Hand-over from the river board visit.

The board mows flood banks, ditch sides and orchard strips, and wants its people off the slopes. It will tender for a radio-controlled tracked rotary mower with a petrol engine. Other public bodies can buy from the same contract, so plan on 300 a year.

What they asked for:
- 800 mm cut, set anywhere from 30 to 130 mm from the transmitter.
- Banks up to 45°, and 5 km/h on the flat. Operator up to 150 m away.
- Their depots stock one 16 hp engine and want to keep it: vertical 25.4 mm shaft, 11.9 kW at 3,600 rpm, four M10 on a 254 mm circle, 24 V starter.
- For their trailers and under branches: at most 1,350 mm wide, 1,300 long, 600 high and 300 kg.
- No more than 20 kPa on wet turf.
- Blade tips no faster than 96.5 m/s, and at rest within 5 s of a stop. A button on the machine, or a lost radio link, must stop blades and tracks.
- A foot pushed in from behind must not reach the blades.
- It works in rain, and meets hidden stones, stumps and trees. Spills beside water count heavily against a bid.
- Depot fitters change belts, blades and bearings with hand tools. Spares should be standard sizes.

The lowest bid that meets the list wins, so parts and labour must stay under €7,000 a machine.

For whoever designs it: we are a small sheet-steel and welding works. There is no money for press dies or moulds, and we have two welders, so parts should find their own place in the jig.

**Design reasoning**

**What a 45° bank asks**

I start with mass, because the bank multiplies it. With fuel, oil and leads the machine comes to about 275 kg, or 2,700 N. Straight up 45°, with a tenth of the ground load added for rolling, the tracks must pull 2,700 × 0.707 × 1.1 = 2,100 N. A sprocket of 11 teeth at 54 mm pitch has a pitch radius of 94.5 mm, so each needs 99 N m. At the permitted 300 kg it would be 108 N m. I therefore hold the mass to 280 kg.

Hydraulic motors would manage this easily, but they bring a pump, a cooler and hoses full of oil to the ditch side. The job is only about 1.8 kW at 3 km/h, so I choose two 24 V brushless gearmotors. Each gives 3.2 N m × 34 × 0.94 = 102 N m rated and 135 peak. Turning there with full grip adds 1,910 N × 0.78 m / 4 / 1.06 m × 0.0945 m = 33 N m to one track. That makes 132, which is peak duty. At 5,700 rpm the sprocket runs at 167 rpm, or 6 km/h. Each driver is limited to 50 A from the supply, so full torque lasts only to about 3 km/h. The 4 N m motor brake holds 136 N m at the sprocket, against 90 needed to stand still.

**An 800 mm rotor between the tracks**

A deck in front of the tracks would cut everything before it is rolled flat. But 830 mm of deck ahead of about 970 mm of track makes 1,800 mm, and 1,300 is the limit. So the deck goes between the tracks, and I accept that they press down grass outside the cut.

With the deck there, a gearmotor at idler height would stand in its way. I raise the sprocket to 308 mm, which makes the track a triangle. The gearbox's underside is then at 245 mm, and the deck's top reaches 233 at the highest cut. The motor sits above the sprocket, further from the mud.

On the crankshaft itself, the blades would run at π × 0.8 × 60 = 151 m/s. The rotor therefore has its own spindle, driven by a ribbed belt from a 100 mm to a 160 mm pulley. With its cords almost 2 mm further out, that gives about 2,280 rpm and 95.5 m/s. The two blades swing on shoulder bolts, so a hidden stone folds one back instead of stopping the rotor dead.

An electromagnetic clutch with a 10 N m brake sits on the crankshaft. I estimate the rotor's inertia at 0.22 kg m², so it stops in 0.22 × 239 / 16 = 3.3 s. The clutch can pass 110 N m, which is 174 N m at the spindle. On a key 14 mm long and 3 mm deep in the hub, that presses at about 280 MPa. The spindle pulley is therefore C45; S235 would give way. Even normalised C45 yields at about 275 in so thick a bar, so a longer hub and key are still to be worked out.

**Lifting the engine with the deck**

If the engine stayed on the frame, the belt would have to follow the deck up and down. I put engine, clutch and alternator on the deck, which keeps every pulley in line. The price is a lifted mass of about 92 kg.

Two cross shafts carry four 160 mm arms, and tie rods keep them parallel. At the lowest cut the deck asks 92 × 9.81 × 0.146 = 132 N m. The actuators push there at a lever of 51 mm, so the pair must give 2,600 N before friction. Each gives 3,000, so one alone should just lift the deck. Their 50 mm stroke moves the cut from 20 to 150 mm in about 17 s, and their self-locking screws hold it.

**The load path from track to body**

Each track runs on two 67 mm radius idlers and two 56 mm rollers in a folded channel of 4.76 mm steel. Two 50.8 mm square struts join the channel to the chassis plate. With the whole weight on one strut, 2,700 N × 92 mm on 8,600 mm³ is about 29 MPa. The chassis plate below the body side is the thin place. It is 7.94 mm S355, and sees about 82 MPa with all the weight on one track. The body's 3 mm sheet would see over 500. Knees carry the moment on into an upright cross tube.

Every wheel has two sealed 6204 bearings, and the spindle two 6306, which any depot can buy.

**Made by sheet, saw and two welders**

The cost limit and 300 a year rule out a pressed deck shell or a moulded hood. The deck is flat sheet, rolled rims and a folded belt tray. The hood is curved one way only, so it can be rolled. Most of the rest is laser-cut steel, folded where needed, sawn tube, or turned from bar. Tabs and slots place the hangers and actuator forks. Stepped keyseats set the angle and place of every plate on the lift shafts.

The track's wheels are another matter. At 1,200 idlers and 1,200 rollers a year, a sand-casting pattern pays, so they are ductile iron with turned seats. Tracks, gearmotors, actuators, clutch and electrics are bought.

The front meets trees. Both tracks at peak push with 2 × 135 / 0.0945 = 2,860 N, so ribs join the front and rear hangers and keep that push off the thin deck top. Away from the middle, a tree would reach the lamps first, which stand out 25 mm. So a nose bar crosses under them, 16 mm further out, welded between forward arms of the chassis plates. It is of the same 31.75 mm square tube as the rear bumper. The full push at the middle of its 860 mm gives 2,860 × 860 / 4 / 2,800 = 220 MPa if its ends could turn freely, and S235 yields at 235.

**Wiring, assembly and service**

Two 12 V batteries, the drivers and the board share a rear box behind one door. The 70 A alternator covers normal driving. With both drivers at their limit, the batteries lend the other 30 A, and up to 8 A for the controls. Leads to the deck hang in loops long enough for its 130 mm of lift, as does the fuel hose. One contact of the stop button carries the supply of the drive contactor, clutch and ignition relay, so it works without software. If the radio link is lost, the board drops the same circuits.

The body is welded and coated first, then gets wheels, gearmotors, tank and electrics. The deck is completed on a bench with both lift shafts attached, where its bolts lie open. It is raised from below and held by four bolts from outside. Actuators, tracks, front panel and hood follow; the panel is lowered in behind the nose bar.

The belts are changed through a hatch in the tray's floor. With the belt guard off, a half-inch drive swings the tensioner off the blade belt, and the alternator slides to free its own. With its pulley off, the spindle leaves downward as a cartridge on six screws.

**Check against the brief**

- Cut and engine: met, at 800 mm with the stocked engine. The height range is met, at 20 to 150 mm. There is no position sensor, so the operator judges the height by eye.
- Size: met. It is 1,200 mm wide over the idler bolts, 1,120 long at most and 533 high at the throttle lever, with the transmitter taken off. The flap must fit in the 180 mm of length that are left.
- Mass: to be weighed. The parts add up to 268 kg, and fuel, oil and leads to about 7 more. That 275 kg is 25 below the limit, but the torque on a bank leaves only 5 of them for flap and spikes.
- Ground pressure: missed. On level turf, once the lugs have sunk in, 2,750 N, with flap and spikes up to 280 kg, on two tracks of 780 × 125 mm is 14 kPa on average. But the centre of mass lies about 80 mm behind their middle, so the rear end sees 14 × (1 + 6 × 80 / 780) = 23 kPa, and the tracks must be wider. A steep climb is worse, as most of the weight goes to that end. Tracks widened to the 1,350 mm limit would cure the first but not bring the second to 20 kPa, so I ask the board whether that figure applies there.
- Speed: met forward, 6 km/h on the flat. In reverse it is held to 0.5 km/h there too, for the sake of the banks.
- 45° banks: torque just suffices on paper up to about 280 kg, at about 3 km/h. A turn there then takes the whole 135 N m peak. That leaves no reserve, so a 40:1 gearbox, with 120 N m rated and a top speed of 5 km/h, is to be worked out, and the climb tested with flap and spikes on. Grip is to be tested with steel spikes in the lugs, as 45° takes a coefficient of 1, more than rubber has on wet grass. So is tipping: I estimate that it tips backward at 48.5° standing still at the highest cut, which is a thin margin. The nose bar adds half a degree, which the flap behind will take away again, and the 280 kg leave no room for real ballast. So the control guards the margin. On 45°, gaining speed uphill tips it from 9.81 × 0.707 × (tan 48.5° − 1) = 0.9 m/s², so starts gain at most 0.3 m/s². Its centre of mass, about 275 mm high and 415 mm from where the rear idlers stand, needs to rise only 0.8 mm there to go over. Brakes that lock while it backs down do that from about √(2 × 9.81 × 0.0008) × 415 / 275 = 0.19 m/s, so it backs no faster than 0.5 km/h, or 0.14 m/s, anywhere. Both limits are to be tested. Across the bank it tips only at about arctan(530 / 275) = 63°. The engine's lubrication at 45° must be confirmed.
- Tip speed: 95.5 m/s at 3,600 rpm. The margin is 1 %, and an unloaded engine runs faster. So the governor must hold it to 3,630 rpm without load, or the spindle pulley must grow, and the speed is to be measured with the engine unloaded. The stopping time of about 3 s is to be tested.
- Stop button and lost link: provided for in the circuit, to be tested. Radio range: the set is rated for 200 m; to be tested among banks.
- Foot protection: missed at high cuts. A bar crosses the outlet at blade height, but at a 130 mm cut there are 125 mm under it, and a shoe fits. It also fits under the slanting rims beside the outlet. So a steel flap must trail from a longer bar to the turf, across the whole gap between the tracks, sloped so that it slides along in reverse but can't swing in; grass flow and reversing are to be tested.
- Rain: not shown, as the rear door has open air slots and the control board no cover. The slots need hoods and the board a cover, and then it is to be tested.
- Stones, stumps and trees: to be tested. Away from the middle, a tree meets the nose bar before the lamps. But the bar is sized for a steady push: at 6 km/h the machine brings 275 × 1.67² / 2 = 380 J, and the bar takes up only about 7 before it yields. It needs buffers and a stronger tube.
- Spills: no hydraulic oil aboard, and the tank has a sealed cap, a roll-over valve and a tap. Leakage on a slope is to be tested.
- Hand-tool service: met for blades. Belts need only hand tools too, but their guard lies under the tank, so the reach is to be tested. Missed for bearings, which are pressed in and need a puller and a press. So the spares list must offer the spindle in its housing and the wheels on their axles, with bearings fitted, which hand tools can change.
- Standard spares: met for belts and bearings; the blades, spindle, track wheels and sprockets are our own. I ask the board whether it accepts that, and the fitted units.
- Cost: not costed. Flat and folded sheet, shared tube sizes, bought drives and the absence of dies serve it.
- Placing in the jig: met for hangers, actuator forks and lift shafts. Missed for most other welded parts, such as struts, gussets, knees and track beams, which still need tabs.

One more trade-off remains: the tracks reach almost 200 mm beyond the cut on each side, so a strip stays standing along a wall.

**To do next**

1. Draw and test the flap with its longer outlet bar, and the spikes, and weigh them against the 5 kg left. Do the same with the wider tracks, 40:1 gearbox, longer spindle hub and key, door hoods, board cover, stronger nose bar with buffers, and tabs; that gearbox would allow the full 300 kg. The model that follows still lacks them, and isn't released before.
2. Before bidding, cost machine and fitted spares, and get the board's two answers.

design.py (build123d, millimetres) builds the pieces and their assembly, and ends with product, the parts list, where each made piece names the folder of its shop programs. Its other words: bodies: what moves as one, the first standing still; joins: how the copies of a body hold; joints: a tree, each at 0 in the pose drawn; loops: pins that close a linkage; couples: gears, screws, belts and cables; rolls: how it runs on the floor; cables: drawn only; order: each copy with the way it comes from, and how far; show: about six seconds of the product at work; along: threaded on before the wire is fixed; yearly: how many are made in a year; spec: the ratings, loads, sizes and flows of such a product; drives: what moves each axis. Part 1 of 5:

FILE: design.py
"""Radio-controlled tracked rotary mower: 800 mm cut, 16 hp engine, electric track drives, lifting deck.

x runs to the rear from the front panel, y across (the left track is at -y), z up from the ground.
"""
import math

from build123d import *


# Sheet gauges
T_LINER, T_SKIN, T_BODY, T_PLATE, T_LINK, T_LEVER, T_BAR = 1.21, 1.9, 3.04, 4.76, 6.35, 7.94, 9.53
R_SKIN, R_BODY, R_PLATE = 2, 3.5, 5  # inside bend radii
CLEAR = {3: 3.4, 5: 5.5, 6: 6.6, 8: 9, 10: 11, 12: 13}  # clearance holes
CLINCH_HOLE = {5: 6.4, 6: 8.7, 8: 10.5}
COUNTERSINK = 2.24 * 8  # ISO 10642, M8
TAB_PLAY = 0.2  # of a tab or tongue in its slot
PITCH = {3: 0.5, 5: 0.8, 6: 1, 8: 1.25, 10: 1.5, 12: 1.75}
SIDES = (-1, 1)  # left, right

# Body
HALF, LENGTH, TOP = 430, 970, 498
INSIDE = HALF - T_BODY  # inner face of a side plate
OUTSIDE = HALF + T_LEVER  # outer face of a chassis plate
PANEL_LOW, PANEL_HIGH, PANEL_FLANGE = 246, 388, 28
PANEL_SCREWS = [(14, 265), (14, 362)]
PANEL_HOLE = (0, 298)
SPARE_HOLES = [(62, 226, 5)]
HOOD_RESTS, REST_HOLE = [(67, 404), (266, 464)], 5
REST_D = 14  # a ring is welded behind each of these holes
WINDOWS = [  # corners (x, z, radius)
    [(30, 297, 4), (52, 279, 4), (300, 279, 14), (300, 382, 8), (258, 398, 40), (222, 449, 10), (120, 418, 250), (30, 366, 6)],
    [(386, 465, 16), (386, 425, 16), (622, 348, 6), (640, 363, 6), (542, 465, 8)],
    [(392, 354, 14), (392, 284, 8), (515, 284, 6), (535, 314, 8)],
    [(618, 463, 14), (624, 434, 16), (672, 380, 8), (704, 380, 10), (704, 463, 12)],
    [(774, 461, 20), (762, 425, 60), (760, 378, 10), (818, 378, 10), (818, 461, 14)]]
HAND_SLOT = (911, 453, 54, 26)  # x, z, length, height
GRIP = (76.2, 38.1, 22)  # the pocket behind it
CHASSIS = [(100, 65, 10), (935, 65, 10), (935, 100, 10), (875, 150, 30), (875, 245, 20), (770, 360, 20), (640, 360, 20), (566, 318, 30), (530, 278, 20),
           (-45, 278, 6), (-45, 236, 6), (100, 236, 10)]  # an arm reaches forward to the nose bar
RAIL_W, RAIL_H, RAIL_FROM, TUBE_WALL = 12.7, 25.4, 340, 2
CROSS_W, FRONT_CROSS, MID_CROSS, MID_CROSS_H = 25.4, (49, 262), (603, 379), 50.8
NOSE_AT = (-25, 257)  # under the lamps, and over the deck at its highest
KNEE_W, KNEE_LOW, KNEE_HIGH, VENT_HOLE = 100, 240, 400, 3
RATING_AT, RATING_SIZE, RATING_T, RIVET_GRID, RIVET_HOLE = (901, 378), (88, 80), 0.91, (74, 66), 3.3

# Hood
HOOD_GAP, GAP_WASHER = 1.6, (6.4, 16, 2)  # room for coat and welding; a rubber washer fills it at each screw
HOOD_R, HOOD_END, HOOD_HALF = 650, 332, INSIDE - HOOD_GAP
HOOD_CHORD = math.hypot(HOOD_END, TOP - PANEL_HIGH)
HOOD_SWEEP = 2 * math.degrees(math.asin(HOOD_CHORD / 2 / HOOD_R))
HOOD_FROM = 90 + math.degrees(math.atan2(TOP - PANEL_HIGH, HOOD_END)) + HOOD_SWEEP / 2  # angle of its front edge
HOOD_CENTRE = (-HOOD_R * math.cos(math.radians(HOOD_FROM)), PANEL_HIGH - HOOD_R * math.sin(math.radians(HOOD_FROM)))
VENTS = [  # corners (along the curve, y)
    [(20, 142), (37, 188), (84, 212), (67, 166)], [(122, 175), (143, 230), (205, 265), (183, 209)], [(241, 222), (264, 277), (335, 316), (305, 256)]]
LINER_RUN, LINER_W, LINER_Y = (10, 343), 210, 230
RIB_RUN, RIB_DEEP, HOOD_SCREW_RUNS, HOOD_SCREW_DEEP = (42, 354), 28, (193, 343), 11
LAMP_Y, LAMP_Z, LAMP_STUDS, LAMP_LEAD_HOLE = 245, 322, 80, 10

# Rear box and shelf
BOX_FLOOR, BOX_FRONT, STEP_Z, LEDGE_FROM = 250, 800, 449, 840
BOX_IN, FLOOR_TOP = BOX_FRONT + T_BODY, BOX_FLOOR + T_BODY
STEP_STRIP, STEP_STRIP_X, WALL_HOLE = (16, 600), 824, (-68, 429, 6)
STEP_SCREWS = [(STEP_STRIP_X, s * (STEP_STRIP[1] / 2 - 10)) for s in SIDES]
OPENING_HALF, OPENING_TOP, DOOR_HALF, DOOR_TOP = 398, 436, 424, 444
DOOR_SCREWS = [(s * 412, z) for s in SIDES for z in (275, 350, 425)]
SWITCH_Z, STOP_Y, CONTROL_FUSE_Y, ISOLATOR_Y, AERIAL_Y = 464, -60, -135, -190, 300
SWITCH_HOLE, CONTROL_FUSE_HOLE, AERIAL_HOLE = 22.3, 12.3, 8.3
FRONT_AERIAL_AT = (80, 474)  # the second aerial faces forward over the open bay
SHELF_TOP, SHELF_HALF = 378, 240
SHELF_FROM, SHELF_LOW = MID_CROSS[0] + CROSS_W / 2, SHELF_TOP - T_BODY
TANK, NECK_AT, NECK_HOLE = (180, 400, 86), (700, -160), 56
TANK_X = SHELF_FROM + TANK[0] / 2
OUTLET_AT, BREATHER_AT, NIPPLE_L = (-175, -48), (-150, -34), 10  # y, and z from the tank's top
PAD, PAD_SET = (120, 30, 5), 4  # rubber pads, and their thickness when clamped
CRADLE_W, CRADLE_FOOT, CRADLE_HALF, CRADLE_DEEP = 130, 30, TANK[1] / 2 + PAD_SET, TANK[2] + PAD_SET
CRADLE_BOLTS = [(TANK_X + dx, s * (CRADLE_HALF + 18)) for s in SIDES for dx in (-45, 45)]
BATTERY, PAD_ZS = (106, 222, 170), (290, 400)
POLE_POCKET, POLE_L, POLE_COVER_T = (34, 30, 26), 10, 2  # the poles lie below the lid and face the door
BATTERY_X, BATTERY_Y = BOX_IN + PAD_SET + BATTERY[0] / 2, BATTERY[1] / 2
STRAP_W, STRAP_FOOT, STRAP_LIP, STRAP_HALF, STRAP_H = 32, 30, 24, BATTERY[1] + PAD_SET, BATTERY[2] + PAD_SET
STRAP_X, STRAP_BACK, TONGUE_W = BATTERY_X, BATTERY_X + BATTERY[0] / 2, 60
STRAP_BOLTS = [(STRAP_X, s * (STRAP_HALF + 20)) for s in SIDES]
DRIVER, DRIVER_Y, DRIVER_Z, DRIVER_HOLES = (110, 110, 48), 340, 335, (70, 126)
DRIVER_SCREWS = [(s * DRIVER_Y + a * DRIVER_HOLES[0] / 2, DRIVER_Z + b * DRIVER_HOLES[1] / 2) for s in SIDES for a in SIDES for b in SIDES]
CONTACTOR_AT, FUSE_AT, SWITCHGEAR_HOLES = (900, -338), (946, -338), 90
SWITCHGEAR_SCREWS = [(x, y + s * SWITCHGEAR_HOLES / 2) for x, y in (CONTACTOR_AT, FUSE_AT) for s in SIDES]
BOARD, BOARD_AT, BOARD_HOLES, STANDOFF_L = (100, 150, 1.6), (910, 342), (90, 140), 15
BOARD_SCREWS = [(BOARD_AT[0] + a * BOARD_HOLES[0] / 2, BOARD_AT[1] + b * BOARD_HOLES[1] / 2) for a in SIDES for b in SIDES]
BOARD_Z = FLOOR_TOP + STANDOFF_L
SOCKETS = {  # on the board
    "supply": (40, -56), "stop": (40, -41), "contactor": (40, -25), "clutch": (40, -14), "engine": (40, 3), "left lamp": (40, 19), "right lamp": (40, 31),
    "left lift": (40, 43), "right lift": (40, 55), "left driver": (-42, -45), "right driver": (-42, -22), "receiver": (-42, 0)}
GROMMET_HOLE, LOOM_Y, LOOM_ZS, PHASE_Y, PHASE_Z = 20, 255, (322, 352), 402, 423
SMALL_GROMMET_HOLE, HALL_Y, HALL_Z = 12, 300, 470
LOOM_HOLES = [(s * y, z) for s in SIDES for y, z in ((LOOM_Y, LOOM_ZS[0]), (LOOM_Y, LOOM_ZS[1]), (PHASE_Y, PHASE_Z))]
GUIDE_W, GUIDE_REACH = 30, 23  # cable guides
LANE_XS, LANE_Z, LANE_YS, LANE_STAGGER = (860, 886, 912), TOP - T_BODY - GUIDE_REACH, (-100, 120), 14  # the loom crosses over the batteries
DECK_LOOM_Y, FRONT_LOOM_Y, UNDER_TUBE = 248, 280, MID_CROSS[1] - MID_CROSS_H / 2 - GUIDE_REACH
SIDE_GUIDE, LAMP_GUIDE_Y = (440, 374), 300
THROTTLE_Y, THROTTLE_Z, THROTTLE_HOLES = -232, 474, 56
TRANSMITTER_AT = (770, 20, SHELF_TOP)

# Tracks and wheels
TRACK_Y, TRACK_W, LINKS, LINK = 530, 125, 41, 54
LUG_H, CORD_COVER, EDGE_T, BAND_T, BAND_W, HORN_H = 14, 4, 9, 16, 56, 18
CORD = BAND_T - CORD_COVER  # from the wheels' running face to the cords
LUG_ROW, LUG_PHASE, CROSS_SEAMS = 33, 14, (1, 14, 28)  # the links at which the mould's segments meet
LUG_STAR = [(-20, -1), (-19, 8), (-5, 9), (-1, 24), (9, 24), (8, 9), (16, 5), (16, -3), (8, -7), (10, -22), (1, -23), (-4, -7)]
IDLER_R, ROLLER_R, RIM_W, RIM_T, WEB_T, HUB_R, HUB_HALF = 67, 56, 24, 9, 10, 30, 26.5
HORN_GAP = RIM_W + 3  # the rims run between the horns, on a land of 5 each side of the teeth's pockets
IDLER_Z, ROLLER_Z = LUG_H + BAND_T + IDLER_R, LUG_H + BAND_T + ROLLER_R
IDLERS, ROLLERS = [(73, IDLER_Z), (853, IDLER_Z)], [(328, ROLLER_Z), (573, ROLLER_Z)]
WHEEL_BEARING, SPINDLE_BEARING = (20, 47, 14), (30, 72, 19)  # 6204 and 6306: bore, outside, width
CIRCLIPS = {47: (1.75, 49.5, 1.85, 6.4, 4.4, 7.3), 72: (2.5, 75, 2.65, 7.8, 6.4, 9.6)}  # DIN 472: thickness, groove, slot, lug, width, gap
WHEEL_SEAT, AXLE_SEAT, HOUSING_BORE, SPINDLE_JOURNAL = 46.98, 20.01, 71.99, 30.01  # N7, k5, M7, k5
SPACER_L, SPACER_D, WHEEL_SHIM = 13.5, 25, 0.5  # the shim is chosen to fill the bent beam
BEARING_END = SPACER_L / 2 + WHEEL_BEARING[2]
BEAM_IN = BEARING_END + WHEEL_SHIM + SPACER_L  # half the room between the beam's flanges
BEAM_OUT, BEAM_LOW, BEAM_TOP = BEAM_IN + T_PLATE, 63, 134
BEAM_NOSE, BEAM_STUB, WHEEL_SLOT_W, TENSION_TRAVEL = 42, 20, 32, 40
STRUT, STRUT_WALL, STRUT_XS, STRUT_Z, GUSSET_H = 50.8, 3, (372, 622), 98, 48
STRUT_L = TRACK_Y - BEAM_OUT - OUTSIDE
TENSION_AT, EYE_W, EYE_L, LUG_W, THIN_NUT = 86, 14, 140, 28, 6
EYE_OUT = T_PLATE + EYE_W / 2  # the eye bolt's axis from the beam

# Sprockets and gearmotors
SPROCKET_AT, TEETH, TOOTH_H, TOOTH_BASE, TOOTH_TIP, TOOTH_PHASE, SPROCKET_T = (688, 308), 11, 9.5, 21, 12, 181, T_BAR
SPROCKET_R = TEETH * LINK / (2 * math.pi) - CORD  # root circle
RECESS_R, RECESS_DEEP, RECESS_BEVEL, KIDNEY_R, KIDNEY_W, KIDNEY_SWEEP, KIDNEY_FROM = 69, 3, 2, 53, 14, 60, 75
RING_R, RING_DEEP = 65, 1  # a groove round the floor of the recess
HUB_PCD, HUB_SPIGOT, HUB_FLANGE, HUB_FLANGE_T, HUB_BARREL, HUB_BACK, HUB_NOSE = 66, 40, 86, 10, 45, -35, 10
SHAFT_D, KEY_W, KEY_H, KEY_SUNK = 25, 8, 7, 4  # DIN 6885
REDUCER_PCD, REDUCER_PILOT, REDUCER_TILT = 100, 62, 3
MOTOR_PINION, LAY_WHEEL, LAY_PINION, OUTPUT_WHEEL = 10, 57.5, 9.75, 57.75  # pitch radii of 16 to 92 and 13 to 77 teeth
LAY_OFF = LAY_PINION + OUTPUT_WHEEL
MOTOR_OFF = LAY_OFF + LAY_WHEEL + MOTOR_PINION
CASE_BACK, FLANGE_BACK, BARREL_BACK, COVER_BACK, BARREL_R = -59, -82, -142, -187, 60  # from the side plate

# Lift
FRONT_PIVOT = (120, 260)
REAR_PIVOT = (570, 298)
CUT_LOW, CUT_HIGH, CUT_NOW = 20, 150, 130
ARM_L, ARM_Y, HORN_L, HORN_Y, HORN_ANGLE, ARM_HUB_R, ARM_END_R = 160, 306, 52, 352, 128, 22, 15
ARM_ANGLE = math.degrees(math.asin((CUT_NOW - (CUT_LOW + CUT_HIGH) / 2) / ARM_L))
LEVER_L, LEVER_ANGLE, LEVER_LOBE, LEVER_Y = 62, 90, (-34, 68, 22), 406
FORK_GAP = 21  # an actuator's eye, with room for welding and coat
ACTUATOR_EYE, ACTUATOR_SHUT, ACTUATOR_STROKE, ACTUATOR_Y, ACTUATOR_OFF = (314.5, 293), 155, 50, LEVER_Y - FORK_GAP / 2, 38
CHEEK_Y, PIN_HOLE, PIN_SHOULDER = LEVER_Y - FORK_GAP, 10.3, 30  # each eye lies in a fork
FORK_H, FORK_NOSE, LEDGE_L, LEDGE_W, FORK_TAB = 22, 12, 80, 58, 36
LEDGE_AT = (ACTUATOR_EYE[0] - FORK_NOSE + LEDGE_L / 2, ACTUATOR_EYE[1] - FORK_H - T_LEVER / 2)
FORK_YS = (CHEEK_Y - T_LEVER / 2, LEVER_Y + T_LEVER / 2)
LIFT_TUBE, LIFT_WALL, BUSH, STUB_FLANGE_T = 31.75, 5, (16, 22, 16, 28, 3), 4  # bush: bore, outside, length, flange, its thickness
LIFT_SHIM = 1  # chosen to fill the welded body
LIFT_END = INSIDE - STUB_FLANGE_T - LIFT_SHIM - BUSH[4] - 0.2
CLOCK_W, CLOCK_DEEP = 8, {"arm": 1.5, "horn": 2, "cheek": 2.5, "lever": 3}  # each plate's tongue stops at its own step of a keyseat
PIVOT_D, PIVOT_HOLE, PIVOT_COLLAR, PIVOT_FLOAT = 16, 16.3, 3, 3  # the float takes up the welding's error across
HANGER_SLOT = 3  # the rear hangers take it up lengthwise
HANGER_BASE, HANGER_TAB, HANGER_TAB_PITCH, DECK_RIB_H, REAR_RIB_OFF = 70, 16, 40, 30, 15
DRAIN_R, DRAIN_PITCH = 6, 240  # water leaves the deck's top under the ribs

# Deck and rotor
CUT_WIDTH = 800
SPINDLE_X = 600
DECK_TOP, DECK_R, RIM_LOW, RIM_FROM = 213, 414, CUT_NOW - 10, 90
DECK_UNDER = DECK_TOP - T_BODY
FRONT_R, FRONT_APEX, FRONT_SWEEP, BAND_LOW = 780, -32, 32, 177  # outer face of the front band
FRONT_CENTRE = FRONT_APEX + FRONT_R
SKIRT_T, SKIRT_LOW, SKIRT_SLIT, STRIP_H, SKIRT_SCREW_Z, WASHER_T = 5, 112, 2, 32, 194, 1.6
SKIRT_SET, SKIRT_SLEEVE, SKIRT_HOLE = 4, 12, 11.6  # the strip is screwed down on sleeves that sit tight in the rubber
FRONT_SCREWS = [180 + 4.4 * k for k in range(-7, 8)]  # angles
STRIP_CORNER = 6
RIM_SWEEP, TAIL_L, BUMPER, BUMPER_WALL = 25, 455, 31.75, 3  # the rims turn in so far, and run straight to the open rear
TAIL_X, BUMPER_Z = SPINDLE_X + TAIL_L, DECK_TOP + BUMPER / 2
TAIL_HALF = (DECK_R - TAIL_L * math.sin(math.radians(RIM_SWEEP))) / math.cos(math.radians(RIM_SWEEP))
TOE_LAND = 5  # the toe bar stands back so far from the rims' ends and lower edges, for its welds
TOE_AT = (TAIL_X - TOE_LAND - BUMPER / 2, RIM_LOW + TOE_LAND + BUMPER / 2)
TOE_HALF = TAIL_HALF + (TAIL_X - TOE_AT[0]) * math.tan(math.radians(RIM_SWEEP))
REAR_SCREWS, REAR_SKIRT_W, SOCKET_HOLE = [100 * k for k in range(-2, 3)], 496, 21
WELL_FROM, WELL_TO, WELL_HALF, WELL_LOW, WELL_SEAM = 340, 702, 128, 160, 0.3
WELL_FLOOR = WELL_LOW + T_PLATE
CRANK_AT, CRANK_D, CRANK_KEY, ENGINE_PCD, ENGINE_FACE = (425, -30), 25.4, 6.35, 254, 256
HATCH_AT, HATCH_HOLE, HATCH = (CRANK_AT[0], 15), (76, 150), (116, 186)  # the belts are changed through it
HATCH_BOLTS = [(HATCH_AT[0] + a * 49, HATCH_AT[1] + b * 60) for a in SIDES for b in SIDES]
ALTERNATOR_AT, ALTERNATOR_EARS, ALTERNATOR_EAR_T = (CRANK_AT[0], 183), 78, 12
BELT_SLACK, BELT_TAKE_UP = 22, 16  # the alternator's travel
STAND_FROM, STAND_TO, STAND_LEFT, STAND_RIGHT, STAND_FOOT = 300, 546, -160, 258, 37
STAND_BOLTS = [(x, y) for x in (340, 518) for y in (STAND_LEFT - 23, STAND_RIGHT + 23)]
CLUTCH_LEAD_AT = (522, 104)
EXHAUST_AT, EXHAUST_END, EXHAUST_HOLE = (230, 150), 180, 40
GUARD_TO, GUARD_TOP, GUARD_FOOT = 700, 258, 30
GUARD_BOLTS = [(GUARD_TO + 17, y) for y in (-120, 46, 212)]
BELT_A, V_GROOVE_ANGLE = (13, 8, 3.3), 34  # top width, height, pitch line below the top; ISO 4183 for pulleys to 118
RIBS, RIB_PITCH, RIB_ANGLE, RIB_LAND, RIB_FLOOR, RIB_H, RIBBED_BACK, RIBBED_W = 8, 3.56, 40, 0.5, 0.7, 2, 2.5, 32  # ISO 9982 PK; the last is the pulleys' width
BLADE_BELT_Z, CLUTCH_PULLEY, SPINDLE_PULLEY = 213, 100, 160  # effective diameters
TENSIONER_AT, TENSIONER_ARM, TENSIONER_ANGLE, TENSIONER_PULLEY, TENSIONER_PEG = (562, 88), 90, 206, 65, 20  # on the belt's slack side
CHARGE_BELT_Z, CRANK_PULLEY, ALTERNATOR_PULLEY = 240, 112, 71
CRANK_SHOULDER, CLUTCH_TOP, CLUTCH_LOW, TORQUE_PIN = 251, 230.5, 174, 90
BLADE_W, BLADE_PIVOT, BLADE_HEEL, BLADE_BOLT, BLADE_BEVEL = 60, 305, 30, 20, 30
CARRIER_Z, CARRIER_W, CARRIER_PCD, CARRIER_PILOT = CUT_NOW + T_PLATE + 0.5, 70, 58, 30
SPINDLE_Z = CARRIER_Z + T_BAR  # underside of the spindle's flange
LOW_BEARING_Z, SPINDLE_SPACER_L, COLLAR_L, PULLEY_HUB_L, SPINDLE_KEY_L = 159.5, 31, 2.5, 16, 14
HOUSING_D, HOUSING_PILOT, HOUSING_FLANGE, HOUSING_FLANGE_T, HOUSING_PCD, HOUSING_SCREWS = 86, 92, 132, 8, 112, 6
HIGH_BEARING_Z = LOW_BEARING_Z + SPINDLE_BEARING[2] + SPINDLE_SPACER_L
COLLAR_Z = HIGH_BEARING_Z + SPINDLE_BEARING[2]
PULLEY_Z = COLLAR_Z + COLLAR_L  # underside of the pulley's hub
PULLEY_TOP = PULLEY_Z + PULLEY_HUB_L
SPINDLE_KEY_Z = PULLEY_TOP - SPINDLE_KEY_L - 0.2  # the washer shuts it in

# Bought fasteners
FLANGE_HEADS = {5: (8, 5.4, 11.8, 1), 6: (10, 6.6, 14.2, 1.1), 8: (13, 8.1, 18, 1.2), 10: (15, 9.2, 22.3, 1.5), 12: (16, 11.5, 26.6, 1.8)}  # DIN 6921: flats, height, flange, edge
CARRIAGE_NECK, CARRIAGE_HEAD = (8, 3), (20, 4.5)  # ISO 8678, M8: across, high
BUTTON_HEADS = {5: (9.5, 2.75, 3), 6: (10.5, 3.3, 4), 8: (14, 4.4, 5)}  # ISO 7380: head, height, key

UP = (Align.CENTER, Align.CENTER, Align.MIN)
DOWN = (Align.CENTER, Align.CENTER, Align.MAX)


# ---------------------------------------------------------------- geometry

def polar(r, angle, centre=(0, 0)):
    return centre[0] + r * math.cos(math.radians(angle)), centre[1] + r * math.sin(math.radians(angle))


def bolt_circle(pcd, centre=(0, 0), start=45):
    return [polar(pcd / 2, start + 90 * k, centre) for k in range(4)]


def outline(corners):
    """A polygon through corners (x, y) or (x, y, radius)."""
    with BuildSketch() as sketch:
        with BuildLine():
            Polyline([c[:2] for c in corners], close=True)
        make_face()
        for x, y, radius in (c for c in corners if len(c) == 3):
            fillet(sketch.vertices().sort_by_distance((x, y, 0))[0], radius)
    return sketch.sketch


def folded(middle, t, r):
    """The section of a sheet whose middle line has square corners, with inside radius r."""
    ways = [(Vector(b) - Vector(a)).normalized() for a, b in zip(middle, middle[1:])]
    faces = {1: [], -1: []}
    for k, point in enumerate(middle):
        before, after = ways[max(k - 1, 0)], ways[min(k, len(ways) - 1)]
        turn = round(before.cross(after).Z)
        way = before + after if turn else before
        for side, corners in faces.items():
            corner = (point[0] - side * way.Y * t / 2, point[1] + side * way.X * t / 2)
            corners.append((*corner, r if turn == side else r + t) if turn else corner)
    return outline(faces[-1] + faces[1][::-1])


def hat(left, right, crown, sole, foot, t, r):
    """A hat section: outer faces of the legs, outer face of the crown, face that the feet stand on."""
    half = math.copysign(t / 2, crown - sole)
    high, low = crown - half, sole + half
    return folded([(left - foot, low), (left + t / 2, low), (left + t / 2, high), (right - t / 2, high), (right - t / 2, low), (right + foot, low)], t, r)


def curved(centre, r, t, start, sweep):
    """The section of a rolled sheet with inside radius r."""
    with BuildSketch() as sketch:
        with BuildLine():
            inner, outer = (ThreePointArc([polar(radius, start + k * sweep / 2, centre) for k in range(3)]) for radius in (r, r + t))
            Line(inner @ 0, outer @ 0)
            Line(inner @ 1, outer @ 1)
        make_face()
    return sketch.sketch


def leaving(circles):
    """The angles at which a band that runs anticlockwise round circles (x, y, r) leaves each of them."""
    return [math.degrees(math.atan2(b[1] - a[1], b[0] - a[0]) - math.acos((a[2] - b[2]) / math.dist(a[:2], b[:2])))
            for a, b in zip(circles, circles[1:] + circles[:1])]


def band(circles, grow=0):
    """The face inside a band round circles (x, y, r), listed anticlockwise; one with a negative radius presses on its back."""
    angles = leaving(circles)
    with BuildSketch() as sketch:
        with BuildLine():
            for k, (a, b) in enumerate(zip(circles, circles[1:] + circles[:1])):
                wrap = (angles[k] - angles[k - 1]) % math.copysign(360, a[2])
                ThreePointArc([polar(a[2] + grow, angles[k - 1] + n * wrap / 2, a) for n in range(3)])
                Line(polar(a[2] + grow, angles[k], a), polar(b[2] + grow, angles[k], b))
        make_face()
    return sketch.sketch


def chamfered(corners):
    """The points of a turned profile whose corners are (r, z) or (r, z, chamfer)."""
    points = []
    for k, corner in enumerate(corners):
        near = (corners[k - 1], corners[(k + 1) % len(corners)])
        points += [corner] if len(corner) == 2 else [tuple(c + (n - c) * corner[2] / math.dist(corner[:2], other[:2]) for c, n in zip(corner[:2], other)) for other in near]
    return points


def turned(corners):
    """The half section of a turned piece, ready to revolve about z."""
    return Plane.XZ * outline(chamfered(corners))


def v_groove(pitch_d, belt, z):
    """The corners (r, z) of a pulley's groove for a V-belt, from the lower lip to the upper."""
    rim, deep = pitch_d / 2 + belt[2], belt[1] + 4
    floor = belt[0] / 2 - deep * math.tan(math.radians(V_GROOVE_ANGLE / 2))
    return [(rim, z - belt[0] / 2), (rim - deep, z - floor), (rim - deep, z + floor), (rim, z + belt[0] / 2)]


RIB_ZS = [RIB_PITCH * (k - (RIBS - 1) / 2) for k in range(RIBS)]
RIB_GROOVE_DEEP = (RIB_PITCH - RIB_LAND - RIB_FLOOR) / 2 / math.tan(math.radians(RIB_ANGLE / 2))


def ribs(r, z, low=RIB_GROOVE_DEEP, high=0):
    """The corners (r, z) of the ribbed belt's flanks about z, from below; they reach from so far under r to so far over it."""
    half = lambda rise: (RIB_PITCH - RIB_LAND) / 2 + rise * math.tan(math.radians(RIB_ANGLE / 2))
    return [(r + rise, z + middle + side * half(rise)) for middle in RIB_ZS for side, rise in ((-1, high), (-1, -low), (1, -low), (1, high))]


def on_hood(run):
    """The angle of a place so far along the hood's curve from its front edge."""
    return HOOD_FROM - math.degrees(run / HOOD_R)


def radial(centre, r, angle, z):
    """A plane that faces outward on an upright cylinder, with its y axis up."""
    return Plane((*polar(r, angle, centre), z), x_dir=(*polar(1, angle + 90), 0), z_dir=(*polar(1, angle), 0))


HOOD_SCREWS = [polar(HOOD_R - HOOD_SCREW_DEEP, on_hood(run), HOOD_CENTRE) for run in HOOD_SCREW_RUNS]
RIVETS = [(a * RIVET_GRID[0] / 2, b * RIVET_GRID[1] / 2) for a in SIDES for b in SIDES]
REDUCER_BOLTS = bolt_circle(REDUCER_PCD, SPROCKET_AT, 45 + REDUCER_TILT)
MOTOR_AT, LAY_AT = (polar(off, 90 + REDUCER_TILT, SPROCKET_AT) for off in (MOTOR_OFF, LAY_OFF))
PIVOTS = [FRONT_PIVOT, REAR_PIVOT]
ARM_TIPS = [polar(ARM_L, ARM_ANGLE, pivot) for pivot in PIVOTS]
HORN_TIPS = [polar(HORN_L, HORN_ANGLE, pivot) for pivot in PIVOTS]
LEVER_PIN = polar(LEVER_L, LEVER_ANGLE, FRONT_PIVOT)
ACTUATOR_NOW = math.dist(LEVER_PIN, ACTUATOR_EYE)
ARM_IN, HORN_IN = ARM_Y - T_LINK / 2, HORN_Y - T_LINK / 2
LINK_OFF = PIVOT_COLLAR + (PIVOT_FLOAT + T_LINK) / 2  # a link's middle from the arm's face
PIN_SPOT = (CRANK_AT[0], CRANK_AT[1] + TORQUE_PIN)
HANGER_Y = ARM_IN - LINK_OFF
DECK_RIB_Z = DECK_TOP + DECK_RIB_H / 2
SIDE_RIB_AT, SIDE_RIB_Y = ((ARM_TIPS[0][0] + ARM_TIPS[1][0]) / 2, DECK_RIB_Z), HANGER_Y + (T_LINK + T_PLATE) / 2  # on the hangers' outer faces
SPINDLE_AT = (SPINDLE_X, 0)
HOUSING_SPOTS = [polar(HOUSING_PCD / 2, 360 / HOUSING_SCREWS * k, SPINDLE_AT) for k in range(HOUSING_SCREWS)]
BELT_IDLER_AT = polar(TENSIONER_ARM, TENSIONER_ANGLE, TENSIONER_AT)


# ---------------------------------------------------------------- body

def make_side_plate():
    with BuildPart() as plate:
        with BuildSketch(Plane.XZ):
            add(outline([(0, PANEL_LOW - 3, 4), (88, 208, 18), (88, 150, 4), (135, 150, 8), (135, 228, 10), (870, 228, 10), (895, BOX_FLOOR, 10),
                         (LENGTH, BOX_FLOOR), (LENGTH, TOP, R_BODY + T_BODY), (HOOD_END, TOP), (0, PANEL_HIGH)]))
            with BuildLine():  # the crown follows the hood
                crown = CenterArc(HOOD_CENTRE, HOOD_R, HOOD_FROM - HOOD_SWEEP, HOOD_SWEEP)
                Line(crown @ 1, crown @ 0)
            make_face()
            for window in WINDOWS:
                add(outline(window), mode=Mode.SUBTRACT)
            with Locations(HAND_SLOT[:2]):
                SlotOverall(*HAND_SLOT[2:], mode=Mode.SUBTRACT)
            for x, z, d in SPARE_HOLES:
                with Locations((x, z)):
                    Circle(d / 2, mode=Mode.SUBTRACT)
            with Locations(HOOD_RESTS):
                Circle(REST_HOLE / 2, mode=Mode.SUBTRACT)
            with Locations(LEDGE_AT):  # for the actuator ledge's tab
                Rectangle(FORK_TAB + TAB_PLAY, T_LEVER + TAB_PLAY, mode=Mode.SUBTRACT)
            with Locations(PANEL_SCREWS + HOOD_SCREWS):
                Circle(CLEAR[6] / 2, mode=Mode.SUBTRACT)
            with Locations(PIVOTS + REDUCER_BOLTS):
                Circle(CLEAR[10] / 2, mode=Mode.SUBTRACT)
            with Locations(SPROCKET_AT):
                Circle(REDUCER_PILOT / 2 + 0.2, mode=Mode.SUBTRACT)
            with Locations(RATING_AT), Locations(RIVETS):
                Circle(RIVET_HOLE / 2, mode=Mode.SUBTRACT)
        extrude(amount=T_BODY / 2, both=True)
    return plate.part


def make_chassis_plate():
    with BuildPart() as plate:
        with BuildSketch(Plane.XZ):
            add(outline(CHASSIS))
            with Locations(PIVOTS + REDUCER_BOLTS):
                Circle(CLEAR[10] / 2, mode=Mode.SUBTRACT)
            with Locations(SPROCKET_AT):
                Circle(REDUCER_PILOT / 2 + 0.2, mode=Mode.SUBTRACT)
            with Locations(ROLLERS):  # a socket reaches the inner axle bolts
                Circle(13, mode=Mode.SUBTRACT)
            with Locations(IDLERS[1]):
                SlotCenterToCenter(TENSION_TRAVEL, 26, mode=Mode.SUBTRACT)
            with Locations(PANEL_SCREWS[:1]):  # the front panel's lower screw goes in through the arm
                Circle(7, mode=Mode.SUBTRACT)
        extrude(amount=T_LEVER / 2, both=True)
    return plate.part


def box_tube(w, h, wall, length, vented=False):
    """A tube that the welds close at both ends has a vent in its underside."""
    with BuildPart() as tube:
        with BuildSketch():
            RectangleRounded(w, h, 1.5 * wall)
            RectangleRounded(w - 2 * wall, h - 2 * wall, 0.5 * wall, mode=Mode.SUBTRACT)
        extrude(amount=length / 2, both=True)
        if vented:
            with Locations(Plane.XZ.offset(h / 2)):
                Hole(VENT_HOLE / 2, 2 * wall)
    return tube.part


def make_top_rail():
    return box_tube(RAIL_W, RAIL_H, TUBE_WALL, LEDGE_FROM - RAIL_FROM)


def make_front_cross_tube():
    return box_tube(CROSS_W, CROSS_W, TUBE_WALL, 2 * INSIDE, vented=True)


def make_middle_cross_tube():
    return box_tube(CROSS_W, MID_CROSS_H, TUBE_WALL, 2 * INSIDE, vented=True)


def make_nose_bar():
    """Meets a tree before the lamps do. It is of the bumper's tube, and stands between the chassis plates' arms."""
    return box_tube(BUMPER, BUMPER, BUMPER_WALL, 2 * HALF, vented=True)


def flat_piece(face, t):
    with BuildPart() as piece:
        extrude(face, amount=t / 2, both=True)
    return piece.part


def make_knee():
    """Takes the track's moment from the chassis plate into the middle cross tube; x runs inward."""
    return flat_piece(outline([(0, KNEE_LOW), (5, KNEE_LOW), (KNEE_W, MID_CROSS[1] - MID_CROSS_H / 2), (KNEE_W, KNEE_HIGH, 6), (0, KNEE_HIGH)]), T_BODY)


def make_grip_tube():
    """With its cap, a pocket that keeps the rain from the hand slot off the electrics."""
    return box_tube(*GRIP[:2], TUBE_WALL, GRIP[2])


def make_grip_cap():
    return flat_piece(RectangleRounded(*GRIP[:2], 1.5 * TUBE_WALL), T_SKIN)


def make_cable_guide():
    """Its hole is at the origin, and it is welded on at x = GUIDE_REACH."""
    with BuildPart() as guide:
        with BuildSketch():
            Circle(GUIDE_W / 2)
            Rectangle(GUIDE_REACH, GUIDE_W, align=(Align.MIN, Align.CENTER))
            Circle(GROMMET_HOLE / 2, mode=Mode.SUBTRACT)
        extrude(amount=-T_BODY)
    return guide.part


def make_bay_wall():
    """Floor and stepped front wall of the rear box."""
    m = T_BODY / 2
    with BuildPart() as wall:
        with BuildSketch(Plane.XZ):
            add(folded([(LENGTH - T_BODY, BOX_FLOOR + m), (BOX_FRONT + m, BOX_FLOOR + m), (BOX_FRONT + m, STEP_Z - m),
                        (LEDGE_FROM + m, STEP_Z - m), (LEDGE_FROM + m, TOP - T_BODY)], T_BODY, R_BODY))
        extrude(amount=INSIDE, both=True)
        with BuildSketch(Plane.XY.offset(BOX_FLOOR)):
            for spots, screw in ((SWITCHGEAR_SCREWS, 5), (BOARD_SCREWS, 3)):
                with Locations(spots):
                    Circle(CLEAR[screw] / 2)
            with Locations(STRAP_BOLTS):
                SlotCenterToCenter(5, CLEAR[6])
        extrude(amount=T_BODY, mode=Mode.SUBTRACT)
        with BuildSketch(Plane.YZ.offset(BOX_FRONT)):
            with Locations(DRIVER_SCREWS):
                Circle(CLINCH_HOLE[5] / 2)
            with Locations(LOOM_HOLES):
                Circle(GROMMET_HOLE / 2)
            with Locations(WALL_HOLE[:2]):
                Circle(WALL_HOLE[2] / 2)
        extrude(amount=T_BODY, mode=Mode.SUBTRACT)
        with Locations([(x, y, STEP_Z) for x, y in STEP_SCREWS]):
            Hole(CLINCH_HOLE[5] / 2, T_BODY)
        with BuildSketch(Plane.YZ.offset(LEDGE_FROM)):
            with Locations([(s * HALL_Y, HALL_Z) for s in SIDES]):
                Circle(SMALL_GROMMET_HOLE / 2)
            with Locations(FRONT_AERIAL_AT):
                Circle(AERIAL_HOLE / 2)
            with Locations([(THROTTLE_Y + s * THROTTLE_HOLES / 2, THROTTLE_Z) for s in SIDES]):
                Circle(CLINCH_HOLE[5] / 2)
        extrude(amount=T_BODY, mode=Mode.SUBTRACT)
    return wall.part


def make_step_strip():
    with BuildPart() as strip:
        with BuildSketch():
            RectangleRounded(*STEP_STRIP, 3)
            with Locations([(0, y) for _, y in STEP_SCREWS]):
                Circle(CLEAR[5] / 2, mode=Mode.SUBTRACT)
        extrude(amount=T_BODY)
    return strip.part


def make_rear_wall():
    """Rear wall with the top ledge; the batteries go in through its opening."""
    m = T_BODY / 2
    with BuildPart() as wall:
        with BuildSketch(Plane.XZ):
            add(folded([(LEDGE_FROM, TOP - m), (LENGTH - m, TOP - m), (LENGTH - m, BOX_FLOOR)], T_BODY, R_BODY))
        extrude(amount=INSIDE, both=True)
        with BuildSketch(Plane.YZ.offset(LENGTH)):
            with Locations((0, BOX_FLOOR)):
                RectangleRounded(2 * OPENING_HALF, 2 * (OPENING_TOP - BOX_FLOOR), 10)
            with Locations(DOOR_SCREWS):
                Circle(CLINCH_HOLE[6] / 2)
            with Locations((STOP_Y, SWITCH_Z), (ISOLATOR_Y, SWITCH_Z)):
                Circle(SWITCH_HOLE / 2)
            with Locations((CONTROL_FUSE_Y, SWITCH_Z)):
                Circle(CONTROL_FUSE_HOLE / 2)
            with Locations((AERIAL_Y, SWITCH_Z)):
                Circle(AERIAL_HOLE / 2)
        extrude(amount=-T_BODY, mode=Mode.SUBTRACT)
    return wall.part


def make_rear_door():
    with BuildPart() as door:
        with BuildSketch(Plane.YZ):
            with Locations((0, (BOX_FLOOR + DOOR_TOP) / 2)):
                RectangleRounded(2 * DOOR_HALF, DOOR_TOP - BOX_FLOOR, 6)
            with Locations(DOOR_SCREWS):
                Circle(CLEAR[6] / 2, mode=Mode.SUBTRACT)
            with Locations([(s * BATTERY_Y, z) for s in SIDES for z in (290, 400)]), GridLocations(0, 14, 1, 4):  # air goes in low and out high, away from the board
                SlotOverall(90, 5, mode=Mode.SUBTRACT)
        extrude(amount=T_SKIN)
    return door.part


def make_shelf():
    with BuildPart() as shelf:
        with BuildSketch():
            with Locations(((SHELF_FROM + BOX_FRONT) / 2, 0)):
                Rectangle(BOX_FRONT - SHELF_FROM, 2 * SHELF_HALF)
            with Locations(NECK_AT):
                Circle(NECK_HOLE / 2, mode=Mode.SUBTRACT)
            with Locations(CRADLE_BOLTS):
                Circle(CLINCH_HOLE[6] / 2, mode=Mode.SUBTRACT)
        extrude(amount=T_BODY)
    return shelf.part


def make_hood():
    with BuildPart() as hood:
        with BuildSketch(Plane.XZ):
            add(curved(HOOD_CENTRE, HOOD_R - T_SKIN, T_SKIN, HOOD_FROM - HOOD_SWEEP, HOOD_SWEEP))
        extrude(amount=HOOD_HALF, both=True)
        for vent in VENTS:
            run = (vent[0][0] + vent[2][0]) / 2
            (x, z), (nx, nz) = polar(HOOD_R, on_hood(run), HOOD_CENTRE), polar(1, on_hood(run))
            with BuildSketch(Plane((x, 0, z), x_dir=(nz, 0, -nx), z_dir=(nx, 0, nz))):
                add(outline([(along - run, y, 1) for along, y in vent]))
                mirror(about=Plane.XZ)
            extrude(amount=8, both=True, mode=Mode.SUBTRACT)
    return hood.part


def make_vent_liner():
    with BuildPart() as liner:
        with BuildSketch(Plane.XZ):
            add(curved(HOOD_CENTRE, HOOD_R - T_SKIN - T_LINER, T_LINER, on_hood(LINER_RUN[1]), on_hood(LINER_RUN[0]) - on_hood(LINER_RUN[1])))
        extrude(amount=LINER_W / 2, both=True)
    return liner.part


def make_hood_rib():
    """Its notches drop over the rests, which hold the hood in place while its screws are out."""
    with BuildPart() as rib:
        with BuildSketch(Plane.XZ):
            add(curved(HOOD_CENTRE, HOOD_R - RIB_DEEP, RIB_DEEP - T_SKIN, on_hood(RIB_RUN[1]), on_hood(RIB_RUN[0]) - on_hood(RIB_RUN[1])))
            with Locations(HOOD_SCREWS):
                Circle(CLINCH_HOLE[6] / 2, mode=Mode.SUBTRACT)
            with Locations([(x, z - RIB_DEEP / 2) for x, z in HOOD_RESTS]):
                SlotCenterToCenter(RIB_DEEP, REST_D + 0.6, rotation=90, mode=Mode.SUBTRACT)
        extrude(amount=T_BODY / 2, both=True)
    return rib.part


def make_hood_rest():
    return plate_washer(REST_D, REST_HOLE, T_LINK)


def make_front_panel():
    m, high = T_SKIN / 2, PANEL_HIGH - 2
    with BuildPart() as panel:
        with BuildSketch(Plane.XY.offset(PANEL_LOW)):
            add(folded([(PANEL_FLANGE, m - HOOD_HALF), (m, m - HOOD_HALF), (m, HOOD_HALF - m), (PANEL_FLANGE, HOOD_HALF - m)], T_SKIN, R_SKIN))
        extrude(amount=high - PANEL_LOW)
        with BuildSketch(Plane.YZ):
            with Locations([(s * LAMP_Y, LAMP_Z) for s in SIDES]):
                Circle(LAMP_LEAD_HOLE / 2)
                with GridLocations(LAMP_STUDS, 0, 2, 1):
                    Circle(CLEAR[5] / 2)
            with Locations(PANEL_HOLE):
                Circle(3)
        extrude(amount=T_SKIN, mode=Mode.SUBTRACT)
        with BuildSketch(Plane.XZ):
            with Locations(PANEL_SCREWS):
                Circle(CLINCH_HOLE[6] / 2)
        extrude(amount=HALF, both=True, mode=Mode.SUBTRACT)
    return panel.part


def make_rating_plate():
    with BuildPart() as plate:
        with BuildSketch():
            RectangleRounded(*RATING_SIZE, 4)
            with Locations(RIVETS):
                Circle(RIVET_HOLE / 2, mode=Mode.SUBTRACT)
        extrude(amount=RATING_T)
    return plate.part


def make_tank_cradle():
    half = CRADLE_HALF + T_SKIN
    with BuildPart() as cradle:
        with BuildSketch(Plane.YZ):
            add(hat(-half, half, -CRADLE_DEEP - T_SKIN, 0, CRADLE_FOOT, T_SKIN, R_SKIN))
        extrude(amount=CRADLE_W / 2, both=True)
        with Locations([(x - TANK_X, y) for x, y in CRADLE_BOLTS]):
            Hole(CLEAR[6] / 2, T_SKIN)
    return cradle.part


def make_battery_strap():
    """Holds both batteries down, and with a lip between the poles of each against the pads on the wall."""
    m, top, back = T_SKIN / 2, STRAP_H + T_SKIN, STRAP_BACK - STRAP_X
    with BuildPart() as strap:
        with BuildSketch(Plane.YZ):
            add(hat(-STRAP_HALF - T_SKIN, STRAP_HALF + T_SKIN, top, 0, STRAP_FOOT, T_SKIN, R_SKIN))
        extrude(amount=STRAP_W / 2, both=True)
        with BuildSketch(*[Plane.XZ.offset(s * BATTERY_Y) for s in SIDES]):
            add(folded([(0, top - m), (back + m, top - m), (back + m, top - STRAP_LIP)], T_SKIN, R_SKIN))
        extrude(amount=TONGUE_W / 2, both=True)
        with Locations([(0, y, T_SKIN) for _, y in STRAP_BOLTS]):
            Hole(CLINCH_HOLE[6] / 2, T_SKIN)
    return strap.part


def make_rubber_pad():
    with BuildPart() as pad:
        with BuildSketch():
            RectangleRounded(*PAD[:2], 4)
        extrude(amount=PAD[2])
    return pad.part


def make_control_board():
    with BuildPart() as board:
        with BuildSketch():
            RectangleRounded(*BOARD[:2], 3)
            with GridLocations(*BOARD_HOLES, 2, 2):
                Circle(3.2 / 2, mode=Mode.SUBTRACT)
        extrude(amount=BOARD[2])
    return board.part


# ---------------------------------------------------------------- undercarriage

def make_track_beam():
    m, shoulder = T_PLATE / 2, BEAM_TOP - T_PLATE - R_PLATE - 2
    (front, _), (rear, _) = IDLERS
    with BuildPart() as beam:
        with BuildSketch(Plane.YZ.offset(front - BEAM_STUB)):
            add(folded([(m - BEAM_OUT, shoulder), (m - BEAM_OUT, BEAM_TOP - m), (BEAM_OUT - m, BEAM_TOP - m), (BEAM_OUT - m, shoulder)], T_PLATE, R_PLATE))
        extrude(amount=rear - front + 2 * BEAM_STUB)
        with BuildSketch(Plane.XZ.offset(BEAM_IN), Plane.XZ.offset(-BEAM_OUT)):  # flanges with round noses
            add(outline([(front - BEAM_NOSE, BEAM_LOW, 34), (rear + BEAM_NOSE, BEAM_LOW, 34), (rear + BEAM_NOSE, shoulder, 20), (front - BEAM_NOSE, shoulder, 20)]))
            with Locations(IDLERS):
                SlotCenterToCenter(TENSION_TRAVEL, CLEAR[12], mode=Mode.SUBTRACT)
            with Locations(ROLLERS):
                Circle(CLEAR[12] / 2, mode=Mode.SUBTRACT)
        extrude(amount=T_PLATE)
        with BuildSketch(Plane.XY.offset(BEAM_TOP)):  # the rims show through the top
            with Locations([(x, 0) for x, _ in ROLLERS]):
                RectangleRounded(2 * ROLLER_R, WHEEL_SLOT_W, 3)
            with Locations([(x, 0) for x, _ in IDLERS]):
                RectangleRounded(2 * IDLER_R + TENSION_TRAVEL, WHEEL_SLOT_W, 3)
        extrude(amount=-T_PLATE, mode=Mode.SUBTRACT)
    return beam.part


def make_beam_strut():
    return box_tube(STRUT, STRUT, STRUT_WALL, STRUT_L, vented=True)


def make_beam_gusset():
    """Stands on a strut, against the chassis plate."""
    with BuildPart() as gusset:
        with BuildSketch():
            add(outline([(0, 0), (STRUT_L - 1, 0), (STRUT_L - 1, 9), (8, GUSSET_H), (0, GUSSET_H)]))
        extrude(amount=T_LINK / 2, both=True)
    return gusset.part


def make_tension_lug():
    with BuildPart() as lug:
        with BuildSketch():
            add(outline([(0, -LUG_W / 2), (2 * EYE_OUT + 1, -LUG_W / 2, 10), (2 * EYE_OUT + 1, LUG_W / 2, 10), (0, LUG_W / 2)]))
            with Locations((EYE_OUT, 0)):
                Circle(CLEAR[12] / 2, mode=Mode.SUBTRACT)
        extrude(amount=T_LINK / 2, both=True)
    return lug.part

def plate_washer(outside, bore, t):
    with BuildPart() as washer:
        with BuildSketch():
            Circle(outside / 2)
            Circle(bore / 2, mode=Mode.SUBTRACT)
        extrude(amount=t)
    return washer.part


def make_tension_washer():
    return plate_washer(30, CLEAR[12], T_PLATE)


def make_end_washer():
    return plate_washer(36, CLEAR[10], T_LINK)


WHEEL_LIP_R, WHEEL_DRAFT, DISH_ROOT = 20.5, 0.1, HUB_R + 4.5


def wheel_profile(r):
    side = [(r, RIM_W / 2, 0.6), (HUB_R, RIM_W / 2), (HUB_R, HUB_HALF, 0.5)]
    return [(WHEEL_SEAT / 2, -HUB_HALF, 0.8), *[(c[0], -c[1], *c[2:]) for c in side[::-1]], *side,
            (WHEEL_LIP_R, HUB_HALF, 0.5), (WHEEL_LIP_R, BEARING_END), (WHEEL_SEAT / 2, BEARING_END)]


def wheel_dish(r):
    """The section of the cast hollow between hub and rim, on the upper side."""
    rise, rim_root = HUB_HALF, r - RIM_T - WHEEL_DRAFT * (RIM_W - WEB_T) / 2
    return Plane.XZ * outline([(DISH_ROOT, WEB_T / 2, 3), (rim_root, WEB_T / 2, 3), (rim_root + WHEEL_DRAFT * rise, WEB_T / 2 + rise), (DISH_ROOT - WHEEL_DRAFT * rise, WEB_T / 2 + rise)])


def wheel(r):
    _, groove, slot, *_ = CIRCLIPS[WHEEL_BEARING[1]]
    with BuildPart() as casting:
        revolve(turned(wheel_profile(r)), Axis.Z)
        for dish in (wheel_dish(r), wheel_dish(r).mirror(Plane.XY)):
            revolve(dish, Axis.Z, mode=Mode.SUBTRACT)
        with Locations((0, 0, -BEARING_END)):
            Cylinder(groove / 2, slot, align=DOWN, mode=Mode.SUBTRACT)
    return casting.part


def make_idler():
    return wheel(IDLER_R)


def make_roller():
    return wheel(ROLLER_R)


AXLE_PROFILE = [(6, -BEAM_IN), (SPACER_D / 2, -BEAM_IN, 0.5), (SPACER_D / 2, -BEARING_END), (AXLE_SEAT / 2, -BEARING_END),
                (AXLE_SEAT / 2, BEAM_IN - 1, 0.8), (6, BEAM_IN - 1)]  # M12 from both ends


def ring_profile(bore, outside, length):
    return [(bore / 2, 0, 0.3), (outside / 2, 0, 0.3), (outside / 2, length, 0.3), (bore / 2, length, 0.3)]


WHEEL_SPACER_PROFILE = ring_profile(WHEEL_BEARING[0] + 0.2, SPACER_D, SPACER_L)


def lathe_piece(profile):
    with BuildPart() as piece:
        revolve(turned(profile), Axis.Z)
    return piece.part


def make_wheel_axle():
    return lathe_piece(AXLE_PROFILE)


def make_wheel_spacer():
    return lathe_piece(WHEEL_SPACER_PROFILE)


def sprocket_outline():
    """The plate as it is cut: teeth and lightening slots. The first tooth lies on x."""
    with BuildSketch() as plate:
        Circle(SPROCKET_R)
        with PolarLocations(SPROCKET_R, TEETH):
            add(outline([(-2, -TOOTH_BASE / 2 - 1), (TOOTH_H, -TOOTH_TIP / 2, 2), (TOOTH_H, TOOTH_TIP / 2, 2), (-2, TOOTH_BASE / 2 + 1)]))
        for k in range(3):
            SlotArc(CenterArc((0, 0), KIDNEY_R, KIDNEY_FROM + 120 * k, KIDNEY_SWEEP, mode=Mode.PRIVATE), KIDNEY_W, mode=Mode.SUBTRACT)
    return plate.sketch


def make_sprocket():
    with BuildPart() as sprocket:
        extrude(sprocket_outline(), amount=SPROCKET_T / 2, both=True)
        with Locations((0, 0, SPROCKET_T / 2)):
            Hole(RECESS_R, RECESS_DEEP)
            Cone(RECESS_R, RECESS_R + RECESS_BEVEL, RECESS_BEVEL, align=DOWN, mode=Mode.SUBTRACT)
        floor = SPROCKET_T / 2 - RECESS_DEEP
        revolve(turned([(RING_R - RING_DEEP, floor), (RING_R, floor - RING_DEEP), (RING_R + RING_DEEP, floor)]), Axis.Z, mode=Mode.SUBTRACT)
        Hole(HUB_SPIGOT / 2)
        with PolarLocations(HUB_PCD / 2, 4):
            Hole(CLEAR[8] / 2)
    return sprocket.part


HUB_FACE = -SPROCKET_T / 2
HUB_PROFILE = [(SHAFT_D / 2, HUB_BACK, 0.5), (HUB_BARREL / 2, HUB_BACK, 0.5), (HUB_BARREL / 2, HUB_FACE - HUB_FLANGE_T), (HUB_FLANGE / 2, HUB_FACE - HUB_FLANGE_T, 0.5),
               (HUB_FLANGE / 2, HUB_FACE, 0.5), (HUB_SPIGOT / 2 - 0.04, HUB_FACE), (HUB_SPIGOT / 2 - 0.04, HUB_NOSE, 1), (SHAFT_D / 2, HUB_NOSE, 0.5)]
KEYWAY_TO, SPINDLE_KEYWAY_TO = (d / 2 + 3.3 for d in (SHAFT_D, SPINDLE_BEARING[0]))  # DIN 6885
CRANK_KEYWAY_TO = CRANK_D / 2 + 3  # 1/4 inch square key


def keyway(width, to):
    """The section of a hub's keyway, toward +x."""
    return outline([(0, -width / 2), (to, -width / 2), (to, width / 2), (0, width / 2)])


def make_sprocket_hub():
    with BuildPart() as hub:
        revolve(turned(HUB_PROFILE), Axis.Z)
        extrude(keyway(KEY_W, KEYWAY_TO), amount=-HUB_BACK, both=True, mode=Mode.SUBTRACT)
        with PolarLocations(HUB_PCD / 2, 4):
            Hole(8 / 2)  # M8
    return hub.part


# ---------------------------------------------------------------- lift

# Where the round end of each step is centred, so that a tongue's corners stop with its plate in place
CLOCK_STEPS = {plate: y + 0.8 for plate, y in (("arm", ARM_IN), ("horn", HORN_IN), ("cheek", CHEEK_Y - T_LEVER), ("lever", LEVER_Y))}


def make_lift_shaft():
    with BuildPart() as shaft:
        Cylinder(LIFT_TUBE / 2, 2 * LIFT_END)
        Hole(LIFT_TUBE / 2 - LIFT_WALL)
        with Locations((0, 0, -LIFT_END), (0, 0, LIFT_END)):
            Cylinder(BUSH[1] / 2, 2 * BUSH[2], mode=Mode.SUBTRACT)
        for plate, deep in CLOCK_DEEP.items():
            with BuildSketch(Plane.YZ.offset(LIFT_TUBE / 2 - deep)):
                with GridLocations(0, 2 * LIFT_END, 1, 2):
                    SlotCenterToCenter(2 * (LIFT_END - CLOCK_STEPS[plate]), CLOCK_W, rotation=90)
            extrude(amount=deep, mode=Mode.SUBTRACT)
    return shaft.part


def shaft_hole(plate, angle):
    """A plate's hole for the lift shaft, with the tongue that clocks it."""
    with BuildSketch() as hole:
        Circle((LIFT_TUBE + TAB_PLAY) / 2)
        with Locations(Location(polar((LIFT_TUBE + TAB_PLAY) / 2 - CLOCK_DEEP[plate], angle), angle)):
            Rectangle(CLOCK_W, CLOCK_W - TAB_PLAY, align=(Align.MIN, Align.CENTER), mode=Mode.SUBTRACT)
    return hole.sketch


def crank(length, hole):
    """An arm on a lift shaft, along x."""
    with BuildPart() as arm:
        with BuildSketch():
            add(band([(0, 0, ARM_HUB_R), (length, 0, ARM_END_R)]))
            add(hole, mode=Mode.SUBTRACT)
            with Locations((length, 0)):
                Circle(CLEAR[10] / 2, mode=Mode.SUBTRACT)
        extrude(amount=T_LINK / 2, both=True)
    return arm.part


def make_lift_arm():
    return crank(ARM_L, shaft_hole("arm", 0))


def make_tie_horn():
    return crank(HORN_L, shaft_hole("horn", ARM_ANGLE - HORN_ANGLE))


def make_lift_lever():
    pin = polar(LEVER_L, LEVER_ANGLE)
    with BuildPart() as lever:
        with BuildSketch(Plane.XZ):
            add(band([(0, 0, ARM_HUB_R), (*pin, FORK_NOSE)]))
            add(band([(0, 0, ARM_HUB_R), LEVER_LOBE]))
            add(shaft_hole("lever", ARM_ANGLE), mode=Mode.SUBTRACT)
            with Locations(LEVER_LOBE[:2]):
                Circle(6, mode=Mode.SUBTRACT)
            with Locations(pin):
                Circle(PIN_HOLE / 2, mode=Mode.SUBTRACT)
        extrude(amount=T_LEVER / 2, both=True)
    return lever.part


def make_lever_cheek():
    """The inner half of the lever's fork, along x."""
    with BuildPart() as cheek:
        with BuildSketch():
            add(band([(0, 0, ARM_HUB_R), (LEVER_L, 0, FORK_NOSE)]))
            add(shaft_hole("cheek", ARM_ANGLE - LEVER_ANGLE), mode=Mode.SUBTRACT)
            with Locations((LEVER_L, 0)):
                Circle(8 / 2, mode=Mode.SUBTRACT)  # M8
        extrude(amount=T_LEVER / 2, both=True)
    return cheek.part


def fork_plate(hole):
    """One side of the fork for an actuator's rear eye, which lies at the origin; its tab stands in the ledge."""
    with BuildPart() as plate:
        with BuildSketch(Plane.XZ):
            add(band([(6 - FORK_NOSE, -FORK_H, 3), (LEDGE_L - FORK_NOSE - 8, -FORK_H, 6), (0, 0, FORK_NOSE)]))
            with Locations((0, -FORK_H)):
                Rectangle(2 * LEDGE_L, 10, align=(Align.CENTER, Align.MAX), mode=Mode.SUBTRACT)
            with Locations((LEDGE_L / 2 - FORK_NOSE, -FORK_H)):
                Rectangle(FORK_TAB, T_LEVER, align=(Align.CENTER, Align.MAX))
            Circle(hole / 2, mode=Mode.SUBTRACT)
        extrude(amount=T_LEVER / 2, both=True)
    return plate.part


def make_actuator_lug():
    return fork_plate(8)  # M8


def make_actuator_cheek():
    return fork_plate(PIN_HOLE)


def make_actuator_ledge():
    """y = 0 is the side plate, which takes its tab."""
    with BuildPart() as ledge:
        with BuildSketch():
            Rectangle(LEDGE_L, LEDGE_W, align=(Align.CENTER, Align.MAX))
            Rectangle(FORK_TAB, T_BODY - 0.5, align=(Align.CENTER, Align.MIN))
            with Locations([(0, y - INSIDE) for y in FORK_YS]):
                Rectangle(FORK_TAB + TAB_PLAY, T_LEVER + TAB_PLAY, mode=Mode.SUBTRACT)
        extrude(amount=T_LEVER / 2, both=True)
    return ledge.part


def make_tie_rod():
    end = (REAR_PIVOT[0] - FRONT_PIVOT[0], REAR_PIVOT[1] - FRONT_PIVOT[1])
    with BuildPart() as rod:
        with BuildSketch():
            SlotCenterToCenter(math.hypot(*end), 2 * ARM_END_R + 2)
            with GridLocations(math.hypot(*end), 0, 2, 1):
                Circle(PIVOT_HOLE / 2, mode=Mode.SUBTRACT)
        extrude(amount=T_LEVER / 2, both=True)
    return rod.part


PIVOT_L = PIVOT_COLLAR + T_LINK + PIVOT_FLOAT
PIVOT_BUSH_PROFILE = [(5.1, 0), (12, 0, 0.3), (12, PIVOT_COLLAR, 0.3), (PIVOT_D / 2, PIVOT_COLLAR), (PIVOT_D / 2, PIVOT_L, 0.3), (5.1, PIVOT_L)]
STUB_L = STUB_FLANGE_T + LIFT_SHIM + BUSH[2]
STUB_PROFILE = [(5, 0), (BUSH[3] / 2, 0, 0.3), (BUSH[3] / 2, STUB_FLANGE_T, 0.3), (BUSH[0] / 2 - 0.03, STUB_FLANGE_T),
                (BUSH[0] / 2 - 0.03, STUB_L, 0.8), (5, STUB_L)]  # M10
